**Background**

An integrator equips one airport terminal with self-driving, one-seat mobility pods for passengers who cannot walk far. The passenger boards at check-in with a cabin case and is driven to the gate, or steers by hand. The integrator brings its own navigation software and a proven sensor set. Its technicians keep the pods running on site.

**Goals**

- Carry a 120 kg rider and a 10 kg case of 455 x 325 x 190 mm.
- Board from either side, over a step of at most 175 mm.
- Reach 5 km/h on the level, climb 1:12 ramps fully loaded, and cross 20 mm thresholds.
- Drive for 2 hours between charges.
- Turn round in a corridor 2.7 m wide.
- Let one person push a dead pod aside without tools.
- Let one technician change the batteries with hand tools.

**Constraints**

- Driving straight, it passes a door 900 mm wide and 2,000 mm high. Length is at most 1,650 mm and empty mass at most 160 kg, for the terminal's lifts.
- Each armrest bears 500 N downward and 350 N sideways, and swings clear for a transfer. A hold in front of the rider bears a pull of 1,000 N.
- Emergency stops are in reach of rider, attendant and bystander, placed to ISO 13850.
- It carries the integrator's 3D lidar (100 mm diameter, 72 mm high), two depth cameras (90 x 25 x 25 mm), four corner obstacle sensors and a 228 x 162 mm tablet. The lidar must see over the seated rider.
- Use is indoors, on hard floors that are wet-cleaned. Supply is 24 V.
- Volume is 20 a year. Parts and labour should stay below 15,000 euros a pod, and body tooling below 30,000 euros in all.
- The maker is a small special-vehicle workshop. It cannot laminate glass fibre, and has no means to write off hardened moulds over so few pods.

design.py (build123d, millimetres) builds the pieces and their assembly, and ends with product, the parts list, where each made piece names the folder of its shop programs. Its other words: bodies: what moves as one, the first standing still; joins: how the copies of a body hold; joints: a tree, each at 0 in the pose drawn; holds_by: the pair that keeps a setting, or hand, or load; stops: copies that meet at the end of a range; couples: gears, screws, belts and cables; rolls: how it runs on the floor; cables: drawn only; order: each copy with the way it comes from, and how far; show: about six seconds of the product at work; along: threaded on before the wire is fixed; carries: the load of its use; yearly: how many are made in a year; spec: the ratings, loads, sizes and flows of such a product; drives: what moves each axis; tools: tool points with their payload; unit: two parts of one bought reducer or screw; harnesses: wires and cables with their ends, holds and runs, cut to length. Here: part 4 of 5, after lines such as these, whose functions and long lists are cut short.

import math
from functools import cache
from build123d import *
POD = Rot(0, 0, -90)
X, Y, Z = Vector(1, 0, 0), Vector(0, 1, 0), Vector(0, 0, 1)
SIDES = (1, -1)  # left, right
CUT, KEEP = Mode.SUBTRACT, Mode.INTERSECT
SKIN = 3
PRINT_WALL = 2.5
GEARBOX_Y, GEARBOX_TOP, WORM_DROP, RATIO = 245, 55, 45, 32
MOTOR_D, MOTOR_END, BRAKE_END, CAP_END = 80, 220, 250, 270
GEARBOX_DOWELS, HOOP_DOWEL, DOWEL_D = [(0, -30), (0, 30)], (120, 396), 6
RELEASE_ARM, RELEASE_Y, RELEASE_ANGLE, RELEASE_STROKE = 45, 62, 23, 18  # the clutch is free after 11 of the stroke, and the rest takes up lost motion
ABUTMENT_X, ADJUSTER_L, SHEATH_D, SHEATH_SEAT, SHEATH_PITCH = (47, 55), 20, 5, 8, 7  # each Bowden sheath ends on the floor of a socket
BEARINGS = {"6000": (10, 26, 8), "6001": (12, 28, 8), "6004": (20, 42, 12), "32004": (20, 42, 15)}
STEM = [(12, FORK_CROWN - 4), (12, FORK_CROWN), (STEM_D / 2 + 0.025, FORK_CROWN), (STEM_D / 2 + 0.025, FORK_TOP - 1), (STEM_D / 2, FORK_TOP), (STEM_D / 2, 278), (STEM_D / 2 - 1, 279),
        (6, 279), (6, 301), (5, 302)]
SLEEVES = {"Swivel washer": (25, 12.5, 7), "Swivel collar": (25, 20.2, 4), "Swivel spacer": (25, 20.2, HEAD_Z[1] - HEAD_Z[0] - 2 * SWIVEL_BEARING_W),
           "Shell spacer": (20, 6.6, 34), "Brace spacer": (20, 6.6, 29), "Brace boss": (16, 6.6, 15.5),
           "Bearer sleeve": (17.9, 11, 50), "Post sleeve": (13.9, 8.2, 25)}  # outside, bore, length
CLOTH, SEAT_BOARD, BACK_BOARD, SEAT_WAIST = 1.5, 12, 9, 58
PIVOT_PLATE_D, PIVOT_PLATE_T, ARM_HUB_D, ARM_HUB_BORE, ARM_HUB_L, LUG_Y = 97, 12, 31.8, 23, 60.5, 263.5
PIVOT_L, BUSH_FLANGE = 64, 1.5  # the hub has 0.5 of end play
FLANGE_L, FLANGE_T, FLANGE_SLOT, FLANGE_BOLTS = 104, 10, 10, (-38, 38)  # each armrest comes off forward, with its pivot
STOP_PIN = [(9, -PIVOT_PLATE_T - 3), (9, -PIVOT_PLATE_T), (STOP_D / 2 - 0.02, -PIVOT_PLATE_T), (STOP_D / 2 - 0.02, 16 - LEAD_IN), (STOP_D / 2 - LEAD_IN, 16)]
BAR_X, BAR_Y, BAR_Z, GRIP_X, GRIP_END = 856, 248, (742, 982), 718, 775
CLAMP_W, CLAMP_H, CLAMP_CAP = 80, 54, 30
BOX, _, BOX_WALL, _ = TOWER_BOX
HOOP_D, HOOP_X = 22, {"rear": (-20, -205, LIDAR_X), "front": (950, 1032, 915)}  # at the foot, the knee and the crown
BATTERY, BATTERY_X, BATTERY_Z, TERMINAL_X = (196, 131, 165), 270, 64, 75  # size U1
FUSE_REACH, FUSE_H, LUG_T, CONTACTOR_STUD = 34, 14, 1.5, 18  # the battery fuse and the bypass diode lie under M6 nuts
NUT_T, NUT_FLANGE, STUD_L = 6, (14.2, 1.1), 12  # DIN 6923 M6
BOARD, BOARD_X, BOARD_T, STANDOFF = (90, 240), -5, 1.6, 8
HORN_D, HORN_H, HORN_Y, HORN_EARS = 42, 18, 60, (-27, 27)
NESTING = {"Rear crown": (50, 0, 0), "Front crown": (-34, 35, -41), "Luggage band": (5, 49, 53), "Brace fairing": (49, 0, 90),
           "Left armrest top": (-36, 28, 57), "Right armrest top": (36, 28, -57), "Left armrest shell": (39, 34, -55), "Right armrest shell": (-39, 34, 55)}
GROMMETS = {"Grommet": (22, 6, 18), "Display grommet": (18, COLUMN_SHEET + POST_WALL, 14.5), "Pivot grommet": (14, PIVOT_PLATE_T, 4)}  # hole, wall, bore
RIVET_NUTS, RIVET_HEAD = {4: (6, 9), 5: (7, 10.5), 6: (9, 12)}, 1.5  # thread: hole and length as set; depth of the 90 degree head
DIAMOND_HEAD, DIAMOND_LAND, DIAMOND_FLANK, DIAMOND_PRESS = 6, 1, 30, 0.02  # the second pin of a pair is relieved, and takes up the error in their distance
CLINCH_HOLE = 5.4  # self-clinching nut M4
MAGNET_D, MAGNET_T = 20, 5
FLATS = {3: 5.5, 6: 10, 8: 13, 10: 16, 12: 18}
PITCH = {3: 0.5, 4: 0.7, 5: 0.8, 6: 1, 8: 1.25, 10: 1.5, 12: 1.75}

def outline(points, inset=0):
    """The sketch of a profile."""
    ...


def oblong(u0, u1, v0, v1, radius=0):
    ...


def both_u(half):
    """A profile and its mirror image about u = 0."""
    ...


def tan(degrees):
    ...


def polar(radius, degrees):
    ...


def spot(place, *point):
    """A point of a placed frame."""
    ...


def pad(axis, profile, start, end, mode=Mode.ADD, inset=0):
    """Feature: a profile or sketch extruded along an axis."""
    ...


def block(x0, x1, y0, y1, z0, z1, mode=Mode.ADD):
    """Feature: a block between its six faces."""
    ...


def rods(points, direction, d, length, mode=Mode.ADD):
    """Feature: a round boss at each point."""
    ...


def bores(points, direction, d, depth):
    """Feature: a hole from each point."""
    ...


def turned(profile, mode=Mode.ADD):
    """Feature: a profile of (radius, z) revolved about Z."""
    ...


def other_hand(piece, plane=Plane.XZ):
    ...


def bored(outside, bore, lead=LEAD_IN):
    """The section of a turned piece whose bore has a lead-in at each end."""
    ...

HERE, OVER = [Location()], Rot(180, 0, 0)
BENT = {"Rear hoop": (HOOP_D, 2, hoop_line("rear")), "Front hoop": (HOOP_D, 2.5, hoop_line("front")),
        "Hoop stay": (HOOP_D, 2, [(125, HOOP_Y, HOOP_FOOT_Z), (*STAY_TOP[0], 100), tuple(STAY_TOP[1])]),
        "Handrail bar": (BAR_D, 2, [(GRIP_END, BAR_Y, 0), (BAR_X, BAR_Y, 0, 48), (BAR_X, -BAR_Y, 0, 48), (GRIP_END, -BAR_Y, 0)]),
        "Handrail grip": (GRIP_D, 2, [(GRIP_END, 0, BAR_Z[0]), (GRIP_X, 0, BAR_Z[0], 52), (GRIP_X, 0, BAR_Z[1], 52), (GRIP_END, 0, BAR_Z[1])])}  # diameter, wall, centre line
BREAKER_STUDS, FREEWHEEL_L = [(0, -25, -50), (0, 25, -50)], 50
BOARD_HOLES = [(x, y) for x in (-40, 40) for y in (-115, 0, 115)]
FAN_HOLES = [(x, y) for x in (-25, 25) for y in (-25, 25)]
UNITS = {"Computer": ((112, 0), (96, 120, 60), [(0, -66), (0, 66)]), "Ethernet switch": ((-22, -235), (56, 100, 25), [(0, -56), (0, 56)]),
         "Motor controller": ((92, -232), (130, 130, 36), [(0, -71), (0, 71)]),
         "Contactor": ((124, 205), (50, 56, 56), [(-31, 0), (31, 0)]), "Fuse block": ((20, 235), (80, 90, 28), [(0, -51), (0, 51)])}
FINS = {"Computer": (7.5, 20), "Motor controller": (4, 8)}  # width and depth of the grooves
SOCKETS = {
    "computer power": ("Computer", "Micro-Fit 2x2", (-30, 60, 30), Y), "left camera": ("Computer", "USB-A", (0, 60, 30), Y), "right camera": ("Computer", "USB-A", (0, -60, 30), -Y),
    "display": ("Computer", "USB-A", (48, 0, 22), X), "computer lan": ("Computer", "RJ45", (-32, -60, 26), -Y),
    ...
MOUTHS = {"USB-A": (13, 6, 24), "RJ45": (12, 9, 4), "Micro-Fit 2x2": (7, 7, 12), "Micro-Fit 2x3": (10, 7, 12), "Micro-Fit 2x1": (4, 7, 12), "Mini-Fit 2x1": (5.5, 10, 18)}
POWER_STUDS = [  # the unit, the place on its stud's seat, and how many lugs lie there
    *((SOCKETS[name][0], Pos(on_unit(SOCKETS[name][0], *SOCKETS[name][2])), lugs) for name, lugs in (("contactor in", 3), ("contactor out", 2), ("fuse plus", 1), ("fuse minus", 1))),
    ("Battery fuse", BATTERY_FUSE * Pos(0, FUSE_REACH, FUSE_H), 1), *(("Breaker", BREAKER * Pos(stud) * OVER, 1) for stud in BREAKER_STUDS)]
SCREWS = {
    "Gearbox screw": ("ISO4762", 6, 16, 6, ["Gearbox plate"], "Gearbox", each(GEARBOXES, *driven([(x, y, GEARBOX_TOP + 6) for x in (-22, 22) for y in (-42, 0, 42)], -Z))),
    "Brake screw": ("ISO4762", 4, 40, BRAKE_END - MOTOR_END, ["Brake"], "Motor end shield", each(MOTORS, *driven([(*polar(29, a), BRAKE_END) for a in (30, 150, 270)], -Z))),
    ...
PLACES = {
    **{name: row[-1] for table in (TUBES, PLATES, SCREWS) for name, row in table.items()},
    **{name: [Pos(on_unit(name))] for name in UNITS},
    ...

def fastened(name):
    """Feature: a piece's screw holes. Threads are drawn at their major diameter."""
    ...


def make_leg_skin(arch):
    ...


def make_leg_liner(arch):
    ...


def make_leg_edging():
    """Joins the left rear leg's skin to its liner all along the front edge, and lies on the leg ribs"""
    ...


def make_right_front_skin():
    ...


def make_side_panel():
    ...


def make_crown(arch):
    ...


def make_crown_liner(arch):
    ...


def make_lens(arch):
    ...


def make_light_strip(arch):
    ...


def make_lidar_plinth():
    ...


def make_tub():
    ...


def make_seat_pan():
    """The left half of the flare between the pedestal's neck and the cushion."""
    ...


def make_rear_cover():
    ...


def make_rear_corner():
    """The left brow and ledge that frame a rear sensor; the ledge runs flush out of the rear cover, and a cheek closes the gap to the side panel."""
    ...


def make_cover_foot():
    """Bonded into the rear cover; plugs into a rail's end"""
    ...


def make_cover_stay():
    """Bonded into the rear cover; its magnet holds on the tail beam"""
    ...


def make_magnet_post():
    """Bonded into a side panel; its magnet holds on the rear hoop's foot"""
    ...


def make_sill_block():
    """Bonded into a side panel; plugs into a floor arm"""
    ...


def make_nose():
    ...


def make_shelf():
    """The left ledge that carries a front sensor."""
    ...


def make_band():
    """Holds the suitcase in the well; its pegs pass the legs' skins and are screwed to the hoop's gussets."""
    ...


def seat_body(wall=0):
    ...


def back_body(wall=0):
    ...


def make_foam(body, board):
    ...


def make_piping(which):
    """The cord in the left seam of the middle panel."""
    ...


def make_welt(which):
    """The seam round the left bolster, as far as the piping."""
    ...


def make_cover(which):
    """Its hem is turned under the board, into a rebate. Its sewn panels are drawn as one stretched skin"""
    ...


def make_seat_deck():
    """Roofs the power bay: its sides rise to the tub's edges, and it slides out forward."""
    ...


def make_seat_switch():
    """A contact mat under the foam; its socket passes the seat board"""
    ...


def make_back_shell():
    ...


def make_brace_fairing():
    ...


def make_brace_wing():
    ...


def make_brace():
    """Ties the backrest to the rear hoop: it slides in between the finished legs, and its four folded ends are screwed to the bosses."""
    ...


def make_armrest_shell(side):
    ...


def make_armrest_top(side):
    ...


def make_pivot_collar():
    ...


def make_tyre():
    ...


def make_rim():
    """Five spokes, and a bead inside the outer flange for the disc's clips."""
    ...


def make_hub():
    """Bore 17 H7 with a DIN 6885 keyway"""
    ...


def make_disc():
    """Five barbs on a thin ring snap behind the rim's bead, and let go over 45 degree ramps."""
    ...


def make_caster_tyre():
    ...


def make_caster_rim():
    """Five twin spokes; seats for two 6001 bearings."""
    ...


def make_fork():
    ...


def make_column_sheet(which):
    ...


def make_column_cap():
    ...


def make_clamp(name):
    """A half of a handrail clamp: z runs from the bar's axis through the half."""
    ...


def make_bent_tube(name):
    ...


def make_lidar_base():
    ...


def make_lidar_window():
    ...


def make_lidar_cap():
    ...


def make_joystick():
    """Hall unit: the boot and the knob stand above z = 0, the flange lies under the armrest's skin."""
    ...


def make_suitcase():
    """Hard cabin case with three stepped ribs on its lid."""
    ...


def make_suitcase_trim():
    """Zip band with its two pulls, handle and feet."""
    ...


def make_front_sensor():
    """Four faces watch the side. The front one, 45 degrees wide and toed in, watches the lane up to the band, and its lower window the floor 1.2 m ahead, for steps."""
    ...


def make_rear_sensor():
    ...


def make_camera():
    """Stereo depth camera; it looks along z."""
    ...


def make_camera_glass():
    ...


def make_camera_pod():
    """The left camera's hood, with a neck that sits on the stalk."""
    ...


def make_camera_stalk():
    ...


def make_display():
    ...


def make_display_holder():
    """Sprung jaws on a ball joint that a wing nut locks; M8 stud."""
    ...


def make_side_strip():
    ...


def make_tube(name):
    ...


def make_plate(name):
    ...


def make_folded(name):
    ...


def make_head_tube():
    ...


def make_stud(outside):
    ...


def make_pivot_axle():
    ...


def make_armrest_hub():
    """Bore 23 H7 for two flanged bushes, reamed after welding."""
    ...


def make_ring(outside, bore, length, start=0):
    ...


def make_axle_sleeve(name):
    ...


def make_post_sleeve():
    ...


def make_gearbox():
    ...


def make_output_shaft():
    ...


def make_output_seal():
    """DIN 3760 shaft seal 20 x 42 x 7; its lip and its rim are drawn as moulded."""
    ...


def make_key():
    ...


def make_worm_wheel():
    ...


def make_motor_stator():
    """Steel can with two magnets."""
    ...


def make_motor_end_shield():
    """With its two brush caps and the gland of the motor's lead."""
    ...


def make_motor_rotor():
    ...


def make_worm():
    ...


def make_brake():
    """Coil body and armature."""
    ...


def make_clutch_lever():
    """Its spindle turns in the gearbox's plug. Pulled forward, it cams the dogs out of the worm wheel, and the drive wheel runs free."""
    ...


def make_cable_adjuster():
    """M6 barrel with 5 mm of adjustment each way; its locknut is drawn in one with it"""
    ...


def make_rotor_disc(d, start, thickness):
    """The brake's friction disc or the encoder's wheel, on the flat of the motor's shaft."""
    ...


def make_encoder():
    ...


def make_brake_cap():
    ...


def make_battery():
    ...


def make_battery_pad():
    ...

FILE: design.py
def make_unit(name):
    """A case on a flange, with its sockets and terminal studs."""
    _, (long, wide, high), screws = UNITS[name]
    x, y = max(screws[1][0] + 6, long / 2), max(screws[1][1] + 6, wide / 2)
    with BuildPart() as part:
        pad(Z, oblong(-x, x, -y, y, 4), 0, 3)
        pad(Z, oblong(-long / 2, long / 2, -wide / 2, wide / 2, 4), 0, high)
        if name in FINS:
            groove, deep = FINS[name]
            with Locations((0, 0, high)), GridLocations(10, 1, 9, 1):
                Box(groove, wide, 2 * deep, mode=CUT)
        if name == "Computer":
            rods([(*p, high) for p in FAN_HOLES], -Z, 7, deep)
        if name == "Fuse block":  # a wall parts the plus stud from the minus stud
            block(14, 16, -wide / 2, 0, high, high + 20)
        for unit, kind, at, out in SOCKETS.values():
            if unit == name and kind.startswith("ring"):
                rods([Vector(at) - Z * 3], Z, 14, 3)
                rods([at], Z, int(kind[-1]), STUD_L)
            elif unit == name and kind in MOUTHS:
                with Locations(Plane(at, Z.cross(out), out)):
                    Box(*MOUTHS[kind], mode=CUT)
        fastened(name)
    return part.part


def make_fan():
    with BuildPart() as part:
        pad(Z, oblong(-30, 30, -30, 30, 4), 0, 25)
        bores([(0, 0, 0)], Z, 57, 25)
        rods([(0, 0, 0)], Z, 31, 23)
        with PolarLocations(21, 3), Locations((0, 0, 1.5)):
            Box(18, 3, 3)
        with PolarLocations(20, 7), Locations(Pos(0, 0, 14) * Rot(45, 0, 0)):
            Box(13, 16, 1.2)
        for r in (11, 17, 23):
            turned(oblong(r - 0.8, r + 0.8, 23.5, 25))
        with PolarLocations(20, 4), Locations((0, 0, 24.25)):
            Box(19, 1.6, 1.5)
        fastened("Fan")
    return part.part


def make_horn():
    """Hangs under the tail beam, and sounds down through the open underside."""
    with BuildPart() as part:
        pad(Z, oblong(-6, 6, HORN_EARS[0] - 6, HORN_EARS[1] + 6, 5), 0, 3)
        turned([(0, 0), (HORN_D / 2, 0), (HORN_D / 2, HORN_H, 2), (4, HORN_H), (4, HORN_H - 6), (0, HORN_H - 6)])
        fastened("Horn")
    return part.part


def make_interface_board():
    with BuildPart() as part:
        with BuildSketch():
            Rectangle(*BOARD)
            with Locations(*BOARD_HOLES):
                Circle(1.6, mode=CUT)
        extrude(amount=BOARD_T)
    return part.part


def make_stop_button():
    with BuildPart() as part:
        turned([(0, -15), (11, -15), (11, 0), (14.75, 0), (14.75, 11), (10, 11), (10, 20), (20, 22), (20, 36, 6), (0, 39)])
    return part.part


def make_arm_stop_button():
    with BuildPart() as part:
        turned([(0, -17), (8, -17), (8, 0), (11, 0), (11, 4), (7, 4), (7, 9), (14.5, 11), (14.5, 19, 4), (0, 21)])
    return part.part


def make_breaker():
    """Its toggle stands outside the body, and isolates the batteries."""
    with BuildPart() as part:
        pad(Z, oblong(-10, 10, -33, 33, 2), BREAKER_STUDS[0][2], -SKIN)
        rods(BREAKER_STUDS, -Z, 6, STUD_L)
        turned([(0, -SKIN), (6, -SKIN), (6, 8), (0, 8)])
        rods([(0, 0, 6)], (0, 0.18, 1), 4, 18)
    return part.part


def make_freewheel_guide():
    """Holds the sheaths of both release cables, and a switch that blocks driving."""
    with BuildPart() as part:
        turned([(0, -FREEWHEEL_L), (8, -FREEWHEEL_L), (8, 0), (12, 0), (12, 4, 1), (4.05, 4), (4.05, -16), (6, -16), (6, -20 - RELEASE_STROKE), (0, -20 - RELEASE_STROKE)])
        sockets = [(side * SHEATH_PITCH / 2, 0, -FREEWHEEL_L) for side in SIDES]
        bores(sockets, Z, SHEATH_D + 0.2, SHEATH_SEAT)
        bores(sockets, Z, 2.2, 2 * SHEATH_SEAT)
    return part.part


def make_freewheel_handle():
    """Pulled out it opens both clutches, and a quarter turn locks it there."""
    with BuildPart() as part:
        turned([(0, -20 - RELEASE_STROKE), (5.95, -20 - RELEASE_STROKE), (5.95, -16 - RELEASE_STROKE), (4, -16 - RELEASE_STROKE), (4, 24), (0, 24)])
        pad(Y, both_u([(7, 18), (28, 23, 4), (28, 34, 4)]), -7, 7)
    return part.part


def make_battery_fuse():
    """A fuse cube and its stud, on a bar that lies on the battery's plus pole."""
    with BuildPart() as part:
        pad(Z, oblong(-9, 9, -9, FUSE_REACH, 4), 0, LUG_T)
        pad(Z, oblong(-11, 11, FUSE_REACH - 11, FUSE_REACH + 11, 2), 0, FUSE_H)
        rods([(0, FUSE_REACH, FUSE_H)], Z, 6, STUD_L)
        bores([(0, 0, 0)], Z, 6.4, LUG_T)
    return part.part


def make_bypass_diode():
    """Leads braking current back to the batteries past the open contactor."""
    with BuildPart() as part:
        pad(Z, oblong(-7, 7, -CONTACTOR_STUD - 7, CONTACTOR_STUD + 7, 6), 0, LUG_T)
        pad(Z, oblong(-10, 10, -8, 8, 1), -2, 5)
        bores([(0, side * CONTACTOR_STUD, 0) for side in SIDES], Z, 6.4, LUG_T)
    return part.part


def make_power_button():
    with BuildPart() as part:
        turned([(0, -15), (11, -15), (11, 0), (12.5, 0), (12.5, 0.8), (11, 2), (8, 2), (8, 1.5), (0, 1.5)])
    return part.part


def make_contact_block():
    with BuildPart() as part:
        block(-15, 15, -14, 14, -44, -12)
        bores([(0, 0, -12)], -Z, 22.1, 3)
    return part.part


def make_charging_socket():
    with BuildPart() as part:
        turned([(0, -22), (9, -22), (9, -14), (11.75, -14), (11.75, 0), (15, 0), (15, 2.5, 1), (0, 2.5)])
        bores([(*polar(4, a), 2.5) for a in (0, 90, 180)], -Z, 2.6, 12)
    return part.part


# Standard parts


def make_screw(name):
    """The head bears on z = 0, and the shank points down."""
    standard, d, length, grip, *_ = SCREWS[name]
    r, lead = d / 2, d / 8
    head = {"ISO4762": [(0.75 * d + 0.5, 0), (0.75 * d + 0.5, d, d / 10), (0, d)], "ISO7380": [(0.88 * d, 0), (0.88 * d, 0.12 * d), (0.5 * d, 0.55 * d, d / 3), (0, 0.55 * d)],
            "ISO7045": [(0.94 * d, 0), (0.94 * d, 0.78 * d, d / 2), (0, 0.78 * d)], "TAPPING": [(0.95 * d, 0), (0.95 * d, 0.78 * d, d / 2), (0, 0.78 * d)],
            "ISO10642": [(1.12 * d, 0), (0, 0)]}.get(standard, [(0, 0)])
    with BuildPart() as part:
        turned([(0, -length), (r - lead, -length), (r, lead - length), (r, -0.62 * d * (standard == "ISO10642")), *head])
        if standard in ("ISO4014", "ISO4017", "standoff"):
            hexagon(FLATS[d], 0, STANDOFF if standard == "standoff" else 0.65 * d)
        elif standard in ("ISO7045", "TAPPING"):
            with Locations((0, 0, head[-1][1])), PolarLocations(0, 2, angular_range=180):
                Box(d, d / 5, 0.8 * d, mode=CUT)
        else:
            hexagon(0.62 * d, head[-1][1], -0.35 * d, CUT)
        if standard == "standoff":
            bores([(0, 0, STANDOFF)], -Z, d, 6)
    return part.part


def hexagon(flats, z, height, mode=Mode.ADD):
    pad(Z, [polar(flats / math.sqrt(3), 60 * k) for k in range(6)], z, z + height, mode)


def make_locknut(d):
    """ISO 7040."""
    body, whole = {8: (6.8, 9.2), 10: (8.4, 11.4), 12: (10.8, 14.4)}[d]
    with BuildPart() as part:
        hexagon(FLATS[d], 0, body)
        rods([(0, 0, 0)], Z, FLATS[d] - 1, whole)
        bores([(0, 0, 0)], Z, d, whole)
    return part.part


def make_nut(d, flats, thickness):
    with BuildPart() as part:
        hexagon(flats, 0, thickness)
        bores([(0, 0, 0)], Z, d, thickness)
    return part.part


def make_flange_nut():
    """Its serrated flange clamps a ring terminal and stays tight."""
    with BuildPart() as part:
        add(make_nut(6, FLATS[6], NUT_T))
        turned(oblong(3, NUT_FLANGE[0] / 2, 0, NUT_FLANGE[1]))
    return part.part

def make_terminal_cap():
    """Grips a flange nut's corners, and covers the nut and its stud."""
    r, seat = NUT_FLANGE[0] / 2 + 0.1, NUT_FLANGE[1]
    with BuildPart() as part:
        turned([(r, 0.2), (r + 1.3, 0.2), (r, STUD_L + 1, 3), (0, STUD_L + 1), (0, STUD_L - 1), (5.5, STUD_L - 1, 1), (5.5, seat), (r, seat)])
    return part.part


def make_tee_nut(d):
    flange, barrel, length = {6: (19, 7.7, 7.7), 8: (22, 10, 9.4)}[d]
    with BuildPart() as part:
        turned([(d / 2, -length), (barrel / 2, -length), (barrel / 2, 0), (flange / 2, 0), (flange / 2, 1.3), (d / 2, 1.3)])
    return part.part


def make_bearing(size, ring):
    bore, outside, width = BEARINGS[size]
    race = bore + 0.32 * (outside - bore)
    return make_ring(race, bore, width) if ring == "inner" else make_ring(outside, race + 0.1, width)


def make_taper_bearing(ring):
    """32004 X: the wide end of its taper lies on z = 0, and the rollers are drawn in one with the inner ring."""
    bore, outside, width = BEARINGS["32004"]
    r, gap = (bore / 2, 0) if ring == "inner" else (outside / 2, 0.05)
    with BuildPart() as part:
        turned([(r, 0), (16.5 + gap, 0), (13 + gap, width), (r, width)])
    return part.part


def make_pin(d, length):
    with BuildPart() as part:
        rods([(0, 0, 0)], Z, d, length)
        chamfer(part.edges().filter_by(GeomType.CIRCLE), d / 12)
    return part.part


def make_diamond_pin(d, length):
    """Its head bears on two lands along x, across the line to the round dowel; its r6 shank is tight in an H7 hole."""
    tip = math.sqrt(d ** 2 - DIAMOND_LAND ** 2) / 2 + DIAMOND_LAND / 2 / tan(DIAMOND_FLANK)
    waist = tip * tan(DIAMOND_FLANK)
    with BuildPart() as part:
        rods([(0, 0, 0)], Z, d, DIAMOND_HEAD)
        rods([Z * DIAMOND_HEAD], Z, d + DIAMOND_PRESS, length - DIAMOND_HEAD)
        rims = part.edges().filter_by(GeomType.CIRCLE).sort_by(Axis.Z)
        chamfer([rims[0], rims[-1]], d / 12)
        pad(Z, outline(oblong(-d, d, -d, d)) - outline([(tip, 0), (0, waist), (-tip, 0), (0, -waist)]), 0, DIAMOND_HEAD, CUT)
    return part.part


def make_mount(layer):
    """A rubber mount 20 x 20 with an M6 stud below and an M6 nut above."""
    with BuildPart() as part:
        turned({"base": [(0, -18), (3, -18), (3, 0), (10, 0), (10, 2), (0, 2)], "rubber": [(0, 2), (10, 2), (10, 18), (5, 18), (5, 13), (0, 13)],
                "top": [(0, 13), (5, 13), (5, 18), (10, 18), (10, 20), (3, 20), (3, 14), (0, 14)]}[layer])
    return part.part


def make_grommet(hole, wall, bore):
    r, lip = hole / 2, hole / 2 + 1.5
    with BuildPart() as part:
        turned(bored([(lip, -1.5), (lip, 0), (r, 0), (r, wall), (lip, wall), (lip, wall + 1.5)], bore))
    return part.part


def make_slot_grommet():
    with BuildPart() as part:
        block(-FLANGE_SLOT / 2, FLANGE_SLOT / 2, -BOX / 2 - 2, -BOX / 2 + 4, 0, FLANGE_T)
        bores([(0, -BOX, FLANGE_T / 2)], Y, 7.5, BOX)
    return part.part


def make_rivet_nut(d):
    """The collar that folds behind the wall isn't drawn"""
    r, length = RIVET_NUTS[d][0] / 2, RIVET_NUTS[d][1]
    with BuildPart() as part:
        turned([(d / 2, -length), (r - 0.4, -length), (r, 0.4 - length), (r, -RIVET_HEAD), (r + RIVET_HEAD, 0), (d / 2 + 0.2, 0), (d / 2 + 0.2, -4), (d / 2, -4)])
    return part.part


def make_clinch_nut():
    with BuildPart() as part:
        turned([(2, -0.9), (CLINCH_HOLE / 2, -0.9), (CLINCH_HOLE / 2, 0), (3.95, 0), (3.95, 2), (2, 2)])
    return part.part


def make_tube_plug():
    """Three ribs grip the tube's bore."""
    r = HOOP_D / 2 - BENT["Hoop stay"][1] + 0.03
    with BuildPart() as part:
        turned([(0, -3), (HOOP_D / 2 - 0.3, -3, 2), (HOOP_D / 2 - 0.3, 0), (r - 1, 0), *(p for z in (2, 6, 10) for p in ((r - 1, z), (r, z), (r, z + 2), (r - 1, z + 3))), (0, 13)])
    return part.part


def make_bush():
    """ISO 3547 flanged bush 20 x 23 x 16.5."""
    r = ARM_HUB_BORE / 2 + 0.02
    with BuildPart() as part:
        turned([(10.02, -15), (r - 0.4, -15), (r, -14.2), (r, 0), (15, 0), (15, BUSH_FLANGE), (10.02, BUSH_FLANGE)])
    return part.part


def make_armrest_switch():
    """Flat inductive switch with a reach of 2.5: its head lies 1 under the stop lug when the armrest is down."""
    with BuildPart() as part:
        pad(Z, oblong(-4, 12, -4, 4, 1), 0, 3)
        pad(Z, oblong(4, 12, -4, 4, 1), 0, 6.5)
        fastened("Armrest switch")
    return part.part


def placed(piece, name):
    """A piece's copies in the product's frame."""
    level = Rot(*NESTING.get(name, (0, 0, 0))).inverse()
    return [POD * place * level * piece for place in PLACES.get(name, HERE)]


if __name__ == "__main__":
    assembly = Compound(children=[
        *placed(make_tube("Rail"), "Rail"),  # Rail
        *placed(make_tube("Cross member"), "Cross member"),  # Cross member
        *placed(make_tube("Battery bearer"), "Battery bearer"),  # Battery bearer
        *placed(make_tube("Column bearer"), "Column bearer"),  # Column bearer
        *placed(make_tube("Luggage bearer"), "Luggage bearer"),  # Luggage bearer
        *placed(make_tube("Floor arm"), "Floor arm"),  # Floor arm
        *placed(make_tube("Floor bearer"), "Floor bearer"),  # Floor bearer
        *placed(make_tube("Cable duct"), "Cable duct"),  # Cable duct
        *placed(make_tube("Rear tower leg"), "Rear tower leg"),  # Rear tower leg
        *placed(make_tube("Front tower leg"), "Front tower leg"),  # Front tower leg
        *placed(make_tube("Beam post"), "Beam post"),  # Beam post
        *placed(make_tube("Drive beam"), "Drive beam"),  # Drive beam
        *placed(make_tube("Tail beam"), "Tail beam"),  # Tail beam
        *placed(make_tube("Seat rail"), "Seat rail"),  # Seat rail
        *placed(make_tube("Hoop beam"), "Hoop beam"),  # Hoop beam
        *placed(make_tube("Deck post"), "Deck post"),  # Deck post
        *placed(make_tube("Back post"), "Back post"),  # Back post
        *placed(make_tube("Back rail"), "Back rail"),  # Back rail
        *placed(make_tube("Pivot stub"), "Pivot stub"),  # Pivot stub
        *placed(make_tube("Armrest crank"), "Armrest crank"),  # Armrest crank
        *placed(make_tube("Armrest core"), "Armrest core"),  # Armrest core
        *placed(make_tube("Column post"), "Column post"),  # Column post
        *placed(make_tube("Rear skin pad"), "Rear skin pad"),  # Rear skin pad
        *placed(make_tube("Front skin pad"), "Front skin pad"),  # Front skin pad
        *placed(make_plate("Gearbox plate"), "Gearbox plate"),  # Gearbox plate
        *placed(make_plate("Hoop plate"), "Hoop plate"),  # Hoop plate
        *placed(make_plate("Outrigger rib"), "Outrigger rib"),  # Outrigger rib
        *placed(make_plate("Outrigger knee"), "Outrigger knee"),  # Outrigger knee
        *placed(make_plate("Caster plate"), "Caster plate"),  # Caster plate
        *placed(make_plate("Head tie"), "Head tie"),  # Head tie
        *placed(make_plate("Head web"), "Head web"),  # Head web
        *placed(make_plate("Beam cap"), "Beam cap"),  # Beam cap
        *placed(make_plate("Post gusset"), "Post gusset"),  # Post gusset
        *placed(make_plate("Crank cap"), "Crank cap"),  # Crank cap
        *placed(make_plate("Pivot flange"), "Pivot flange"),  # Pivot flange
        *placed(make_plate("Wheel guard"), "Wheel guard"),  # Wheel guard
        *placed(make_plate("Brace lug"), "Brace lug"),  # Brace lug
        *placed(make_plate("Leg rib"), "Leg rib"),  # Leg rib
        *placed(make_plate("Hoop gusset"), "Hoop gusset"),  # Hoop gusset
        *placed(make_plate("Pivot plate"), "Pivot plate"),  # Pivot plate
        *placed(make_plate("Column foot"), "Column foot"),  # Column foot
        *placed(make_plate("Stop lug"), "Stop lug"),  # Stop lug
        *placed(make_plate("Rear hoop foot"), "Rear hoop foot"),  # Rear hoop foot
        *placed(make_plate("Front hoop foot"), "Front hoop foot"),  # Front hoop foot
        *placed(make_plate("Lidar plate"), "Lidar plate"),  # Lidar plate
        *placed(make_plate("Stalk doubler"), "Stalk doubler"),  # Stalk doubler
        *placed(make_plate("Floor plate"), "Floor plate"),  # Floor plate
        *placed(make_plate("Luggage plate"), "Luggage plate"),  # Luggage plate
        *placed(make_plate("Electronics tray"), "Electronics tray"),  # Electronics tray
        *placed(make_plate("Side light"), "Side light"),  # Side light
        *placed(make_plate("Column former"), "Column former"),  # Column former
        *placed(make_plate("Seat board"), "Seat board"),  # Seat board
        *placed(make_seat_deck(), "Seat deck"),  # Seat deck
        *placed(make_plate("Deck seal"), "Deck seal"),  # Deck seal
        *placed(make_plate("Cushion seal"), "Cushion seal"),  # Cushion seal
        *placed(make_plate("Post seal"), "Post seal"),  # Post seal
        *placed(make_plate("Back board"), "Back board"),  # Back board
        *placed(make_folded("Battery tray"), "Battery tray"),  # Battery tray
        *placed(make_folded("Battery strap"), "Battery strap"),  # Battery strap
        *placed(make_folded("Seat hook"), "Seat hook"),  # Seat hook
        *placed(make_folded("Ramp plate"), "Ramp plate"),  # Ramp plate
        *placed(make_folded("Belly pan"), "Belly pan"),  # Belly pan
        *placed(make_folded("Outrigger web"), "Outrigger web"),  # Outrigger web
        *placed(make_bent_tube("Rear hoop"), "Rear hoop"),  # Rear hoop
        *placed(make_bent_tube("Front hoop"), "Front hoop"),  # Front hoop
        *placed(make_bent_tube("Hoop stay"), "Hoop stay"),  # Hoop stay
        *placed(make_bent_tube("Handrail bar"), "Handrail bar"),  # Handrail bar
        *placed(make_bent_tube("Handrail grip"), "Handrail grip"),  # Handrail grip
        *placed(make_ring(*SLEEVES["Swivel washer"]), "Swivel washer"),  # Swivel washer
        *placed(make_ring(*SLEEVES["Swivel collar"]), "Swivel collar"),  # Swivel collar
        *placed(make_ring(*SLEEVES["Swivel spacer"]), "Swivel spacer"),  # Swivel spacer
        *placed(make_axle_sleeve("Axle collar"), "Axle collar"),  # Axle collar
        *placed(make_axle_sleeve("Axle spacer"), "Axle spacer"),  # Axle spacer
        *placed(make_ring(*SLEEVES["Shell spacer"]), "Shell spacer"),  # Shell spacer
        *placed(make_ring(*SLEEVES["Brace spacer"]), "Brace spacer"),  # Brace spacer
        *placed(make_ring(*SLEEVES["Brace boss"]), "Brace boss"),  # Brace boss
        *placed(make_ring(*SLEEVES["Bearer sleeve"]), "Bearer sleeve"),  # Bearer sleeve
        *placed(make_post_sleeve(), "Post sleeve"),  # Post sleeve
        *placed(make_leg_skin("rear"), "Left rear leg skin"),  # Left rear leg skin
        *placed(other_hand(make_leg_skin("rear")), "Right rear leg skin"),  # Right rear leg skin
        *placed(make_leg_liner("rear"), "Left rear leg liner"),  # Left rear leg liner
        *placed(other_hand(make_leg_liner("rear")), "Right rear leg liner"),  # Right rear leg liner
        *placed(make_leg_edging(), "Left leg edging"),  # Left leg edging
        *placed(other_hand(make_leg_edging()), "Right leg edging"),  # Right leg edging
        *placed(make_crown("rear"), "Rear crown"),  # Rear crown
        *placed(make_crown_liner("rear"), "Rear crown liner"),  # Rear crown liner
        *placed(make_lens("rear"), "Rear lens"),  # Rear lens
        *placed(make_light_strip("rear"), "Rear LED strip"),  # Rear LED strip
        *placed(make_leg_skin("front"), "Left front leg skin"),  # Left front leg skin
        *placed(make_right_front_skin(), "Right front leg skin"),  # Right front leg skin
        *placed(make_leg_liner("front"), "Left front leg liner"),  # Left front leg liner
        *placed(other_hand(make_leg_liner("front")), "Right front leg liner"),  # Right front leg liner
        *placed(make_crown("front"), "Front crown"),  # Front crown
        *placed(make_crown_liner("front"), "Front crown liner"),  # Front crown liner
        *placed(make_lens("front"), "Front lens"),  # Front lens
        *placed(make_light_strip("front"), "Front LED strip"),  # Front LED strip
        *placed(make_side_panel(), "Left side panel"),  # Left side panel
        *placed(other_hand(make_side_panel()), "Right side panel"),  # Right side panel
        *placed(make_seat_pan(), "Left seat pan"),  # Left seat pan
        *placed(other_hand(make_seat_pan()), "Right seat pan"),  # Right seat pan
        *placed(make_rear_corner(), "Left rear corner"),  # Left rear corner
        *placed(other_hand(make_rear_corner()), "Right rear corner"),  # Right rear corner
        *placed(make_shelf(), "Left shelf"),  # Left shelf
        *placed(other_hand(make_shelf()), "Right shelf"),  # Right shelf
        *placed(make_front_sensor(), "Left front sensor"),  # Left front sensor
        *placed(other_hand(make_front_sensor()), "Right front sensor"),  # Right front sensor
        *placed(make_rear_sensor(), "Left rear sensor"),  # Left rear sensor
        *placed(other_hand(make_rear_sensor()), "Right rear sensor"),  # Right rear sensor
        *placed(make_camera_pod(), "Left camera pod"),  # Left camera pod
        *placed(other_hand(make_camera_pod()), "Right camera pod"),  # Right camera pod
        *placed(make_piping("Back"), "Left piping"),  # Left piping
        *placed(other_hand(make_piping("Back"), Plane.YZ), "Right piping"),  # Right piping
        *placed(make_piping("Seat"), "Left seat piping"),  # Left seat piping
        *placed(other_hand(make_piping("Seat")), "Right seat piping"),  # Right seat piping
        *placed(make_welt("Back"), "Left welt"),  # Left welt
        *placed(other_hand(make_welt("Back"), Plane.YZ), "Right welt"),  # Right welt
        *placed(make_welt("Seat"), "Left seat welt"),  # Left seat welt
        *placed(other_hand(make_welt("Seat")), "Right seat welt"),  # Right seat welt
        *placed(make_brace_wing(), "Left brace wing"),  # Left brace wing
        *placed(other_hand(make_brace_wing(), Plane.YZ), "Right brace wing"),  # Right brace wing
        *placed(make_armrest_shell(1), "Left armrest shell"),  # Left armrest shell
        *placed(make_armrest_top(1), "Left armrest top"),  # Left armrest top
        *placed(make_armrest_shell(-1), "Right armrest shell"),  # Right armrest shell
        *placed(make_armrest_top(-1), "Right armrest top"),  # Right armrest top
        *placed(make_lidar_plinth(), "Lidar plinth"),  # Lidar plinth
        *placed(make_rear_cover(), "Rear cover"),  # Rear cover
        *placed(make_cover_foot(), "Cover foot"),  # Cover foot
        *placed(make_sill_block(), "Sill block"),  # Sill block
        *placed(make_nose(), "Nose"),  # Nose
        *placed(make_brace(), "Brace"),  # Brace
        *placed(make_brace_fairing(), "Brace fairing"),  # Brace fairing
        *placed(make_pivot_collar(), "Pivot collar"),  # Pivot collar
        *placed(make_tyre(), "Tyre"),  # Tyre
        *placed(make_rim(), "Rim"),  # Rim
        *placed(make_caster_tyre(), "Caster tyre"),  # Caster tyre
        *placed(make_caster_rim(), "Caster rim"),  # Caster rim
        *placed(make_fork(), "Fork"),  # Fork
        *placed(make_column_cap(), "Column cap"),  # Column cap
        *placed(make_lidar_base(), "Lidar base"),  # Lidar base
        *placed(make_lidar_window(), "Lidar window"),  # Lidar window
        *placed(make_lidar_cap(), "Lidar cap"),  # Lidar cap
        *placed(make_joystick(), "Joystick"),  # Joystick
        *placed(make_suitcase(), "Suitcase"),  # Suitcase
        *placed(make_suitcase_trim(), "Suitcase trim"),  # Suitcase trim
        *placed(make_camera(), "Camera"),  # Camera
        *placed(make_camera_glass(), "Camera glass"),  # Camera glass
        *placed(make_camera_stalk(), "Camera stalk"),  # Camera stalk
        *placed(make_display(), "Display"),  # Display
        *placed(make_display_holder(), "Display holder"),  # Display holder
        *placed(make_head_tube(), "Head tube"),  # Head tube
        *placed(make_pivot_axle(), "Pivot axle"),  # Pivot axle
        *placed(make_cover_stay(), "Cover stay"),  # Cover stay
        *placed(make_tube_plug(), "Tube plug"),  # Tube plug
        *placed(make_magnet_post(), "Magnet post"),  # Magnet post
        *placed(make_clinch_nut(), "Clinch nut"),  # Clinch nut
        *placed(make_power_button(), "Power button"),  # Power button
        *placed(make_armrest_hub(), "Armrest hub"),  # Armrest hub
        *placed(make_gearbox(), "Gearbox"),  # Gearbox
        *placed(make_output_shaft(), "Output shaft"),  # Output shaft
        *placed(make_worm_wheel(), "Worm wheel"),  # Worm wheel
        *placed(make_worm(), "Worm"),  # Worm
        *placed(make_motor_stator(), "Motor stator"),  # Motor stator
        *placed(make_motor_end_shield(), "Motor end shield"),  # Motor end shield
        *placed(make_motor_rotor(), "Motor rotor"),  # Motor rotor
        *placed(make_brake(), "Brake"),  # Brake
        *placed(make_clutch_lever(), "Clutch lever"),  # Clutch lever
        *placed(make_cable_adjuster(), "Cable adjuster"),  # Cable adjuster
        *placed(make_encoder(), "Encoder"),  # Encoder
        *placed(make_brake_cap(), "Brake cap"),  # Brake cap
        *placed(make_battery(), "Battery"),  # Battery
        *placed(make_fan(), "Fan"),  # Fan
        *placed(make_interface_board(), "Interface board"),  # Interface board
        *placed(make_stop_button(), "Stop button"),  # Stop button
        *placed(make_charging_socket(), "Charging socket"),  # Charging socket
        *placed(make_tub(), "Floor tub"),  # Floor tub
        *placed(make_band(), "Luggage band"),  # Luggage band
        *placed(make_cover("Seat"), "Seat cover"),  # Seat cover
        *placed(make_cover("Back"), "Backrest cover"),  # Backrest cover
        *placed(make_foam(seat_body, SEAT_BOARD), "Seat foam"),  # Seat foam
        *placed(make_foam(back_body, BACK_BOARD), "Backrest foam"),  # Backrest foam
        *placed(make_back_shell(), "Backrest shell"),  # Backrest shell
        *placed(make_hub(), "Wheel hub"),  # Wheel hub
        *placed(make_disc(), "Wheel disc"),  # Wheel disc
        *placed(make_column_sheet("panel"), "Column panel"),  # Column panel
        *placed(make_column_sheet("cover"), "Column cover"),  # Column cover
        *placed(make_side_strip(), "Side LED strip"),  # Side LED strip
        *placed(make_key(), "Drive key"),  # Drive key
        *placed(make_output_seal(), "Output seal"),  # Output seal
        *placed(make_ring(42, 12.02, 7, -54), "Gearbox plug"),  # Gearbox plug
        *placed(make_rotor_disc(48, MOTOR_END + 0.5, 5.5), "Brake disc"),  # Brake disc
        *placed(make_rotor_disc(26, BRAKE_END + 3, 6), "Encoder wheel"),  # Encoder wheel
        *placed(make_ring(30, 17.1, 2), "Hub washer"),  # Hub washer
        *placed(make_ring(18, 6.4, 1.6), "Nose washer"),  # Nose washer
        *placed(make_ring(30, 10.5, 2.5), "Wheel washer"),  # Wheel washer
        *placed(make_locknut(10), "Wheel nut"),  # Wheel nut
        *placed(make_locknut(12), "Swivel nut"),  # Swivel nut
        *placed(make_locknut(8), "Axle nut"),  # Axle nut
        *placed(make_locknut(10), "Column nut"),  # Column nut
        *placed(make_mount("base"), "Mount base"),  # Mount base
        *placed(make_mount("rubber"), "Mount rubber"),  # Mount rubber
        *placed(make_mount("top"), "Mount top"),  # Mount top
        *placed(make_ring(29, 22, 6, -SKIN - 6), "Stop button nut"),  # Stop button nut
        *placed(make_contact_block(), "Stop button contacts"),  # Stop button contacts
        *placed(make_contact_block(), "Power button contacts"),  # Power button contacts
        *placed(make_ring(29, 22, 6, -SKIN - 6), "Power button nut"),  # Power button nut
        *placed(make_ring(30, 23.5, 5, -SKIN - 5), "Charging socket nut"),  # Charging socket nut
        *placed(make_pin(4, 16), "Lidar dowel"),  # Lidar dowel
        *placed(make_pin(DOWEL_D, 12), "Gearbox dowel"),  # Gearbox dowel
        *placed(make_diamond_pin(4, 16), "Lidar diamond pin"),  # Lidar diamond pin
        *placed(make_diamond_pin(DOWEL_D, 12), "Gearbox diamond pin"),  # Gearbox diamond pin
        *placed(make_pin(DOWEL_D, 12), "Hoop dowel"),  # Hoop dowel
        *placed(make_stud(STOP_PIN), "Stop pin"),  # Stop pin
        *placed(make_stud(STEM), "Caster stem"),  # Caster stem
        *placed(make_tee_nut(8), "Seat tee nut"),  # Seat tee nut
        *placed(make_tee_nut(6), "Backrest tee nut"),  # Backrest tee nut
        *placed(make_bush(), "Pivot bush"),  # Pivot bush
        *placed(make_battery_pad(), "Tray pad"),  # Tray pad
        *placed(make_battery_pad(), "Strap pad"),  # Strap pad
        *placed(make_ring(24, 8.4, 2), "Pivot washer"),  # Pivot washer
        *placed(make_ring(MAGNET_D, 0, MAGNET_T), "Side magnet"),  # Side magnet
        *placed(make_ring(MAGNET_D, 0, MAGNET_T), "Tail magnet"),  # Tail magnet
        *placed(make_rivet_nut(4), "M4 rivet nut"),  # M4 rivet nut
        *placed(make_rivet_nut(5), "M5 rivet nut"),  # M5 rivet nut
        *placed(make_rivet_nut(6), "M6 rivet nut"),  # M6 rivet nut
        *placed(make_armrest_switch(), "Armrest switch"),  # Armrest switch
        *placed(make_seat_switch(), "Seat switch"),  # Seat switch
        *placed(make_horn(), "Horn"),  # Horn
        *placed(make_clamp("Clamp base"), "Clamp base"),  # Clamp base
        *placed(make_clamp("Clamp cap"), "Clamp cap"),  # Clamp cap
        *placed(make_clamp("Display clamp cap"), "Display clamp cap"),  # Display clamp cap
        *placed(make_unit("Computer"), "Computer"),  # Computer
        *placed(make_unit("Ethernet switch"), "Ethernet switch"),  # Ethernet switch
        *placed(make_unit("Motor controller"), "Motor controller"),  # Motor controller
        *placed(make_breaker(), "Breaker"),  # Breaker
        *placed(make_nut(12, 17, 3), "Breaker nut"),  # Breaker nut
        *placed(make_battery_fuse(), "Battery fuse"),  # Battery fuse
        *placed(make_bypass_diode(), "Bypass diode"),  # Bypass diode
        *placed(make_flange_nut(), "Terminal nut"),  # Terminal nut
        *placed(make_flange_nut(), "Battery nut"),  # Battery nut
        *placed(make_terminal_cap(), "Terminal cap"),  # Terminal cap
        *placed(make_freewheel_guide(), "Freewheel guide"),  # Freewheel guide
        *placed(make_ring(24, 16, 5, -SKIN - 5), "Freewheel nut"),  # Freewheel nut
        *placed(make_freewheel_handle(), "Freewheel handle"),  # Freewheel handle
        *placed(make_arm_stop_button(), "Arm stop button"),  # Arm stop button
        *placed(make_ring(21, 16, 4, -PRINT_WALL - 4), "Arm stop button nut"),  # Arm stop button nut
        *placed(make_arm_stop_button(), "Front stop button"),  # Front stop button
        *placed(make_ring(21, 16, 4, -SKIN - 4), "Front stop button nut"),  # Front stop button nut
        *placed(make_unit("Contactor"), "Contactor"),  # Contactor
        *placed(make_unit("Fuse block"), "Fuse block"),  # Fuse block
        *placed(make_bearing("6000", "outer"), "Rotor bearing outer"),  # Rotor bearing outer
        *placed(make_bearing("6000", "inner"), "Rotor bearing inner"),  # Rotor bearing inner
        *placed(make_bearing("6004", "outer"), "Output bearing outer"),  # Output bearing outer
        *placed(make_bearing("6004", "inner"), "Output bearing inner"),  # Output bearing inner
        *placed(make_taper_bearing("outer"), "Swivel bearing outer"),  # Swivel bearing outer
        *placed(make_taper_bearing("inner"), "Swivel bearing inner"),  # Swivel bearing inner
        *placed(make_bearing("6001", "outer"), "Caster bearing outer"),  # Caster bearing outer
        *placed(make_bearing("6001", "inner"), "Caster bearing inner"),  # Caster bearing inner
        *placed(make_grommet(*GROMMETS["Grommet"]), "Grommet"),  # Grommet
        *placed(make_grommet(*GROMMETS["Display grommet"]), "Display grommet"),  # Display grommet
        *placed(make_slot_grommet(), "Slot grommet"),  # Slot grommet
        *placed(make_grommet(*GROMMETS["Pivot grommet"]), "Pivot grommet"),  # Pivot grommet
        *placed(make_screw("Gearbox screw"), "Gearbox screw"),  # Gearbox screw
        *placed(make_screw("Brake screw"), "Brake screw"),  # Brake screw
        *placed(make_screw("Encoder screw"), "Encoder screw"),  # Encoder screw
        *placed(make_screw("Brake cap screw"), "Brake cap screw"),  # Brake cap screw
        *placed(make_screw("Rim screw"), "Rim screw"),  # Rim screw
        *placed(make_screw("Caster axle"), "Caster axle"),  # Caster axle
        *placed(make_screw("Floor screw"), "Floor screw"),  # Floor screw
        *placed(make_screw("Battery tray screw"), "Battery tray screw"),  # Battery tray screw
        *placed(make_screw("Battery strap screw"), "Battery strap screw"),  # Battery strap screw
        *placed(make_screw("Belly pan screw"), "Belly pan screw"),  # Belly pan screw
        *placed(make_screw("Mount screw"), "Mount screw"),  # Mount screw
        *placed(make_screw("Unit screw"), "Unit screw"),  # Unit screw
        *placed(make_screw("Fan screw"), "Fan screw"),  # Fan screw
        *placed(make_screw("Horn screw"), "Horn screw"),  # Horn screw
        *placed(make_screw("Board standoff"), "Board standoff"),  # Board standoff
        *placed(make_screw("Board screw"), "Board screw"),  # Board screw
        *placed(make_screw("Column bolt"), "Column bolt"),  # Column bolt
        *placed(make_screw("Nose screw"), "Nose screw"),  # Nose screw
        *placed(make_screw("Rear hoop screw"), "Rear hoop screw"),  # Rear hoop screw
        *placed(make_screw("Front hoop screw"), "Front hoop screw"),  # Front hoop screw
        *placed(make_screw("Lidar screw"), "Lidar screw"),  # Lidar screw
        *placed(make_screw("Shelf screw"), "Shelf screw"),  # Shelf screw
        *placed(make_screw("Front sensor screw"), "Front sensor screw"),  # Front sensor screw
        *placed(make_screw("Rear sensor screw"), "Rear sensor screw"),  # Rear sensor screw
        *placed(make_screw("Corner screw"), "Corner screw"),  # Corner screw
        *placed(make_screw("Cover screw"), "Cover screw"),  # Cover screw
        *placed(make_screw("Sill screw"), "Sill screw"),  # Sill screw
        *placed(make_screw("Seat screw"), "Seat screw"),  # Seat screw
        *placed(make_screw("Seat pin"), "Seat pin"),  # Seat pin
        *placed(make_screw("Guard screw"), "Guard screw"),  # Guard screw
        *placed(make_screw("Flange screw"), "Flange screw"),  # Flange screw
        *placed(make_screw("Band screw"), "Band screw"),  # Band screw
        *placed(make_screw("Brace tab screw"), "Brace tab screw"),  # Brace tab screw
        *placed(make_screw("Fairing screw"), "Fairing screw"),  # Fairing screw
        *placed(make_screw("Pod screw"), "Pod screw"),  # Pod screw
        *placed(make_screw("Column cover screw"), "Column cover screw"),  # Column cover screw
        *placed(make_screw("Deck screw"), "Deck screw"),  # Deck screw
        *placed(make_screw("Seat pan screw"), "Seat pan screw"),  # Seat pan screw
        *placed(make_screw("Backrest screw"), "Backrest screw"),  # Backrest screw
        *placed(make_screw("Brace screw"), "Brace screw"),  # Brace screw
        *placed(make_screw("Pivot screw"), "Pivot screw"),  # Pivot screw
        *placed(make_screw("Switch screw"), "Switch screw"),  # Switch screw
        *placed(make_screw("Armrest screw"), "Armrest screw"),  # Armrest screw
        *placed(make_screw("Joystick screw"), "Joystick screw"),  # Joystick screw
        *placed(make_screw("Camera screw"), "Camera screw"),  # Camera screw
        *placed(make_screw("Clamp screw"), "Clamp screw"),  # Clamp screw
        *placed(make_screw("Clamp cap screw"), "Clamp cap screw"),  # Clamp cap screw
    ])


# Bill of materials


def xyz(point):
    """A point or direction of the vehicle's lines in the product's frame."""
    return [round(value, 3) + 0 for value in spot(POD, *point)]


def copies(names, side=0):
    """The copies of pieces, "A, B": all of them, or the left (1) or right (-1) half. A * stands for Left or Right."""
    found = []
    for name in names.split(", "):
        if name[0] == "*":
            found += [f"{hand}{name[1:]}-1" for hand, s in zip(("Left", "Right"), SIDES) if side in (0, s)]
        elif name[0] == "@" or name[-1].isdigit():
            found.append(name)
        else:
            every = [f"{name}-{k + 1}" for k in range(len(PLACES.get(name, HERE)))]
            found += {0: every, 1: every[:len(every) // 2], -1: every[len(every) // 2:]}[side]
    return found


def thread(d, start, end, male=False, pitch=None):
    return {"male": male, "d": d, "pitch": pitch or PITCH[d], "from": [round(v, 3) for v in start], "to": [round(v, 3) for v in end]}


def made(material, finish, names):
    hands = [hand + name[1:] if name[0] == "*" else name for name in names.split(", ") for hand in ("Left", "Right")]
    return {name: {"folder": name.lower().replace(" ", "_"), "material": material, "finish": finish} for name in hands}


def tapped(name):
    """The threads that screws find in a bought piece."""
    own, side = PLACES.get(name, HERE), -1 if name.startswith("Right") else 1
    single = len(own) == 1 and not name.startswith(("Left", "Right"))
    seats = list(zip(own, SIDES)) if name == "Camera" else [(own[0], side)]
    return [thread(d, *(spot(seat.inverse() * place, 0, 0, -z) for z in (grip, length + 2))) for _, d, length, grip, _, into, places in SCREWS.values()
            for place in places for seat, hand in seats if into == name.replace("Right", "Left") and (single or hand * place.position.Y > 0)]


def studs(name):
    """The threads of a unit's power studs."""
    return [thread(6, *(spot(PLACES[name][0].inverse() * seat, 0, 0, z) for z in (0, STUD_L)), True) for unit, seat, _ in POWER_STUDS if unit == name]


def bought(label, *rows):
    """A bought unit; each row is a piece's name, material, finish, grams and own threads."""
    return {name: {"bought": label, "material": material, "finish": finish, "grams": grams, "threads": threads + tapped(name)} for name, material, finish, grams, *threads in rows}


GREY, GREEN, BLACK, ZINC = "#7d8090 paint", "#0f8f86 paint", "black paint", "zinc steel"
STEEL, ALLOY, DARK = "mild steel S235", "aluminium 6061-T6", "black plastic"
GEARMOTOR = f"DC motor 24 V 350 W 3400 rpm with worm gearbox {RATIO}:1, freewheel clutch with lever and cable adjuster, spring brake 2 N m and encoder"
FRAME = ("Rail, Cross member, Battery bearer, Column bearer, Luggage bearer, Floor arm, Floor bearer, Cable duct, Rear tower leg, Front tower leg, Beam post, Drive beam, Tail beam, "
         "Seat rail, Hoop beam, Deck post, Back post, Back rail, Post sleeve, Post gusset, Gearbox plate, Hoop plate, Beam cap, Bearer sleeve, "
         "Outrigger rib, Outrigger knee, Outrigger web, Caster plate, Head tie, Head web, Head tube")
HOOPS = "Rear hoop, Front hoop, Hoop stay, Rear skin pad, Front skin pad, Rear hoop foot, Front hoop foot, Lidar plate, Brace lug, Brace boss, Leg rib, Hoop gusset, Stalk doubler"

PIECES = {
    **{name: {"bought": f"{standard} {'' if standard == 'TAPPING' else 'M'}{d}x{length}"} for name, (standard, d, length, *_) in SCREWS.items() if standard.isupper()},
    **made("structural steel S355", BLACK, f"{FRAME}, {HOOPS}, Pivot flange, Pivot stub, Pivot plate, Pivot axle, Stop pin, Armrest crank, Crank cap, Armrest core, Stop lug, Armrest hub"),
    **made(STEEL, ZINC, "Battery strap, Seat hook"),
    **made("steel C45", ZINC, "Wheel hub"),
    **made("alloy steel 42CrMo4", ZINC, "Caster stem"),
    **made("stainless steel 303", "stainless steel", "Swivel washer, Swivel collar, Swivel spacer, Axle collar, Axle spacer"),
    **made("stainless steel 304", "stainless steel", "Handrail bar"),
    **made("stainless steel 304", BLACK, "Handrail grip"),
    **made(ALLOY, "aluminium", "Column post, Column foot, Floor plate, Luggage plate, Electronics tray, Shell spacer, Brace spacer"),
    **made("aluminium 5052-H32", "aluminium", "Ramp plate, Battery tray"),
    **made(ALLOY, BLACK, "Clamp base, Clamp cap, Display clamp cap"),
    **made("structural steel S355", GREEN, "Camera stalk"),
    **made("aluminium A356", GREEN, "Fork"),
    **made("aluminium 5052-H32", GREEN, "Brace, Column panel"),
    **made("aluminium 5052-H32", GREY, "Column cover"),
    **made("aluminium 5052-H32", BLACK, "Belly pan"),
    **made("ABS", GREY, "* rear leg skin, * front leg skin, * rear leg liner, * front leg liner, Rear crown liner, Front crown liner, * side panel, Floor tub, Nose, Rear cover, Backrest shell"),
    **made("ABS", DARK, "Column former, Seat deck, Wheel guard, * leg edging"),
    **made("PA12", GREY, "Rear crown, Front crown, Lidar plinth, * seat pan, * rear corner, * shelf, * armrest shell, * armrest top, Pivot collar, Wheel disc"),
    **made("PA12", GREEN, "Luggage band, Brace fairing, * brace wing"),
    **made("PA12", BLACK, "* camera pod, Column cap"),
    **made("PA12", "grey plastic", "Sill block, Cover foot, Cover stay, Magnet post"),
    **made("acrylic", "white plastic", "Front lens, Side light"),
    **made("acrylic", "#e0182d plastic", "Rear lens"),
    **made("FR4", "#1d6b3a plastic", "Interface board"),
    **made("plywood", "plywood", "Seat board, Back board"),
    **made("foam", "#d8cfa8 plastic", "Seat foam, Backrest foam"),
    **made("foam", "black rubber", "Deck seal, Cushion seal, Post seal"),
    **made("fabric", "#3b3a3e fabric", "Seat cover, Backrest cover"),
    **bought("upholstery piping cord 3 mm", *((f"{hand} piping", "fabric", "#0f8f86 plastic", 3) for hand in ("Left", "Right"))),
    **bought("upholstery piping cord 3 mm, grey", *((f"{hand} seat piping", "fabric", "#55545a plastic", 3) for hand in ("Left", "Right"))),
    **bought("upholstery welt cord 1.5 mm, grey", *((f"{hand} welt", "fabric", "#55545a plastic", 1) for hand in ("Left", "Right"))),
    **bought("upholstery welt cord 1.5 mm, dark grey", *((f"{hand} seat welt", "fabric", "#4a494e plastic", 1) for hand in ("Left", "Right"))),
    **bought(GEARMOTOR,
             ("Gearbox", "aluminium A380", "aluminium", 1600), ("Motor stator", "steel", BLACK, 1500), ("Motor end shield", "aluminium A380", "aluminium", 220),
             ("Motor rotor", "steel", "copper", 1550), ("Worm", "steel", "steel", 110), ("Worm wheel", "phosphor bronze", "bronze", 600),
             ("Output shaft", "steel", "steel", 450, thread(10, Z * 113, Z * 132, True)), ("Output seal", "rubber", "black rubber", 12), ("Gearbox plug", "aluminium A380", "aluminium", 24),
             ("Clutch lever", "steel", ZINC, 60), ("Cable adjuster", "steel", ZINC, 8),
             ("Brake", "steel", ZINC, 580), ("Brake disc", "steel", "dark grey plastic", 50),
             ("Encoder", "PBT-GF30", DARK, 15), ("Encoder wheel", "PBT-GF30", DARK, 6), ("Brake cap", "ABS", DARK, 35),
             ("Rotor bearing outer", "steel", "steel", 14), ("Rotor bearing inner", "steel", "steel", 5), ("Output bearing outer", "steel", "steel", 48), ("Output bearing inner", "steel", "steel", 21),
             ("Brake screw", "steel", ZINC, 4.5), ("Encoder screw", "steel", ZINC, 0.8), ("Brake cap screw", "steel", ZINC, 1.5)),
    **bought("round-ended key 5 x 5 x 25, DIN 6885", ("Drive key", "steel C45", "steel", 4.7)),
    **bought("wheelchair drive wheel 12.5 x 2.25 (62-203), foam-filled tyre on aluminium rim", ("Tyre", "rubber", "black rubber", 1750), ("Rim", "aluminium A356", BLACK, 800)),
    **bought("caster wheel 200 x 50, solid tyre on spoked rim", ("Caster tyre", "rubber", "black rubber", 600), ("Caster rim", "PA6-GF30", "#5d6070 plastic", 330)),
    **{f"Caster bearing {ring}": {"bought": "BEARING 6001"} for ring in ("outer", "inner")},
    **bought("taper roller bearing 32004 X, 20 x 42 x 15", ("Swivel bearing outer", "steel", "steel", 38), ("Swivel bearing inner", "steel", "steel", 59)),
    **bought("sealed AGM battery 12 V 35 Ah, size U1, M6 terminals", ("Battery", "ABS", DARK, 10500, *(thread(6, (x, 0, BATTERY[2] + 5), (x, 0, BATTERY[2] + 15), True) for x in (-TERMINAL_X, TERMINAL_X)))),
    **bought("battery terminal fuse 58 V 60 A with its holder, M6", ("Battery fuse", "PBT-GF30", "red plastic", 30, *studs("Battery fuse"))),
    **bought("Schottky diode 100 V 80 A with M6 lugs", ("Bypass diode", "copper", DARK, 14)),
    **bought("navigation computer 24 V 40 W with USB, Ethernet and CAN", ("Computer", "aluminium", "dark grey paint", 900)),
    **bought("axial fan 60 x 60 x 25 with finger guard, 24 V 2 W, 38 m3/h", ("Fan", "PBT-GF30", DARK, 64)),
    **bought("Ethernet switch 24 V 15 W with PoE", ("Ethernet switch", "aluminium", BLACK, 180)),
    **bought("dual motor controller 24 V 2 x 60 A with CAN, which precharges itself from its logic supply", ("Motor controller", "aluminium", "aluminium", 600)),
    **bought("circuit breaker 32 V 50 A with manual switch, panel bushing M12", ("Breaker", "PBT-GF30", DARK, 107, thread(12, Z * -2.5, Z * 8, True, 1), *studs("Breaker")),
             ("Breaker nut", "brass", "chrome", 3, thread(12, Z * 0, Z * 3, False, 1))),
    **bought(f"twist-lock T-handle for two Bowden cables, {RELEASE_STROKE} mm stroke, with switch 24 V 1 A", ("Freewheel guide", "zinc", ZINC, 62, thread(16, Z * -14, Z * -0.5, True, 1)),
             ("Freewheel nut", "steel", ZINC, 10, thread(16, Z * (-SKIN - 5), Z * -SKIN, False, 1)), ("Freewheel handle", "PA6-GF30", "yellow plastic", 20)),
    **bought("main contactor 24 V 100 A, coil 5 W", ("Contactor", "PBT-GF30", DARK, 300, *studs("Contactor"))),
    **bought("covered blade fuse block 32 V with minus bar, 2 fuses of 7.5 A", ("Fuse block", "PBT-GF30", DARK, 170, *studs("Fuse block"))),
    **{name: bought(f"serrated flange nut M6, class 8, zinc plated, DIN 6923, for {use}", (name, "steel", ZINC, 3.4, thread(6, Z * 0, Z * NUT_T)))[name]
       for name, use in (("Terminal nut", "power studs"), ("Battery nut", "poles"))},
    **bought("insulating cap for an M6 terminal nut", ("Terminal cap", "rubber", "black rubber", 1.5)),
    **bought("warning horn 24 V 2 W, 90 dB", ("Horn", "ABS", DARK, 28)),
    **bought("seat occupancy mat switch, 1 NO and 1 NC, 24 V 0.1 A", ("Seat switch", "PET", DARK, 35)),

    **bought("mushroom emergency stop switch for a 22 mm hole, 2 NC, 24 V 6 A", ("Stop button", "PA6", "red plastic", 28, thread(22, Z * -13, Z * -0.5, True, 1.5)),
             ("Stop button nut", "PA6", DARK, 4, thread(22, Z * (-SKIN - 6), Z * -SKIN, False, 1.5)), ("Stop button contacts", "PA6", DARK, 28)),
    **{name: piece for where, wall in (("Arm", PRINT_WALL), ("Front", SKIN)) for name, piece in bought(
        f"mushroom emergency stop switch for a 16 mm hole, short body, 2 NC, 24 V 2 A, {where.lower()}", (f"{where} stop button", "PA6", "red plastic", 13, thread(16, Z * -10, Z * -0.5, True, 1)),
        (f"{where} stop button nut", "PA6", DARK, 1, thread(16, Z * (-wall - 4), Z * -wall, False, 1))).items()},
    **bought("flush latching push button switch for a 22 mm hole, 1 NO, 24 V 10 A", ("Power button", "stainless steel", "stainless steel", 22, thread(22, Z * -13, Z * -0.5, True, 1)),
             ("Power button nut", "PA6", DARK, 4, thread(22, Z * (-SKIN - 6), Z * -SKIN, False, 1)), ("Power button contacts", "PA6", DARK, 20)),
    **bought("XLR charging socket, 3 pins, 24 V 8 A, with panel nut", ("Charging socket", "zinc", DARK, 26, thread(23.5, Z * -14, Z * -0.5, True, 1)),
             ("Charging socket nut", "PA6", DARK, 3, thread(23.5, Z * (-SKIN - 5), Z * -SKIN, False, 1))),
    **bought("3D lidar, 16 lines, 100 x 72, PoE 9 W", ("Lidar base", "aluminium", "aluminium", 330), ("Lidar window", "PC", "#0b2038 plastic", 380), ("Lidar cap", "aluminium", "aluminium", 120)),
    **bought("stereo depth camera 90 x 25 x 25, USB 5 V 2 W", ("Camera", "aluminium", "aluminium", 66), ("Camera glass", "glass", DARK, 6)),
    **{name: piece for end, bus in (("front", "CAN and 120 ohm terminator"), ("rear", "CAN")) for hand in ("Left", "Right")
       for name, piece in bought(f"time-of-flight obstacle sensor 12 V 2 W with {bus}, {end} {hand.lower()}", (f"{hand} {end} sensor", "ABS", DARK, 220)).items()},
    **bought("touch display 10.1 inch, USB 5 V 5 W", ("Display", "ABS", DARK, 450)),
    **bought("spring clip for a 10 inch display, with locking ball joint and M8 stud", ("Display holder", "PA6-GF30", DARK, 240, thread(8, (BAR_X - CLAMP_CAP, 0, BAR_Z[1]), (BAR_X - CLAMP_CAP + 11, 0, BAR_Z[1]), True))),
    **bought("Hall joystick, 2 axes, 5 V", ("Joystick", "PA6-GF30", DARK, 70)),
    **bought("flat inductive switch 8 x 16, 5 V", ("Armrest switch", "PBT-GF30", DARK, 4)),
    **bought("side-bending LED strip 24 V 5 W, white", ("Front LED strip", "PVC", "white plastic", 22)),
    **bought("side-bending LED strip 24 V 5 W, red", ("Rear LED strip", "PVC", "red plastic", 24)),
    **bought("LED module 24 V 1 W, white", ("Side LED strip", "PVC", "white plastic", 2)),
    **bought("cabin suitcase 45 x 33 x 19", ("Suitcase", "ABS", "#8a979e plastic", 1800), ("Suitcase trim", "PP", DARK, 300)),
    **bought("rubber buffer mount 20 x 20 M6, stud 18 mm and tapped hole", ("Mount base", "steel", ZINC, 8.6, thread(6, Z * 0, Z * -18, True)),
             ("Mount rubber", "rubber", "black rubber", 5.6), ("Mount top", "steel", ZINC, 5.8, thread(6, Z * 20, Z * 14))),
    **{name: bought(f"rubber cable bush for a {hole} hole in {wall} wall, bore {bore}", (name, "rubber", "black rubber", 2))[name] for name, (hole, wall, bore) in GROMMETS.items()},
    **bought("ribbed plug for round tube 22 x 2", ("Tube plug", "HDPE", DARK, 3.9)),
    **bought("slit rubber grommet for a slot 10 x 10, bore 7.5", ("Slot grommet", "rubber", "black rubber", 0.4)),
    **bought("flanged plain bush 20 x 23 x 16.5, flange 30, plastic", ("Pivot bush", "acetal (POM)", "dark grey plastic", 3)),
    **bought("hexagon bolt with plain shank, ISO 4014, M8 x 85, 8.8", ("Caster axle", "steel", ZINC, 38, thread(8, Z * -63, Z * -85, True))),
    **{name: piece for (d, (_, length)), grams in zip(RIVET_NUTS.items(), (1.1, 1.5, 3.2))
       for name, piece in bought(f"blind rivet nut M{d}, countersunk head, sheet 1.5-3.5, steel", (f"M{d} rivet nut", "steel", ZINC, grams, thread(d, Z * -4, Z * -length))).items()},
    **bought("self-adhesive EPDM foam strip 30 x 6, 70 long, on the tray", ("Tray pad", "foam", "black rubber", 1.8)),
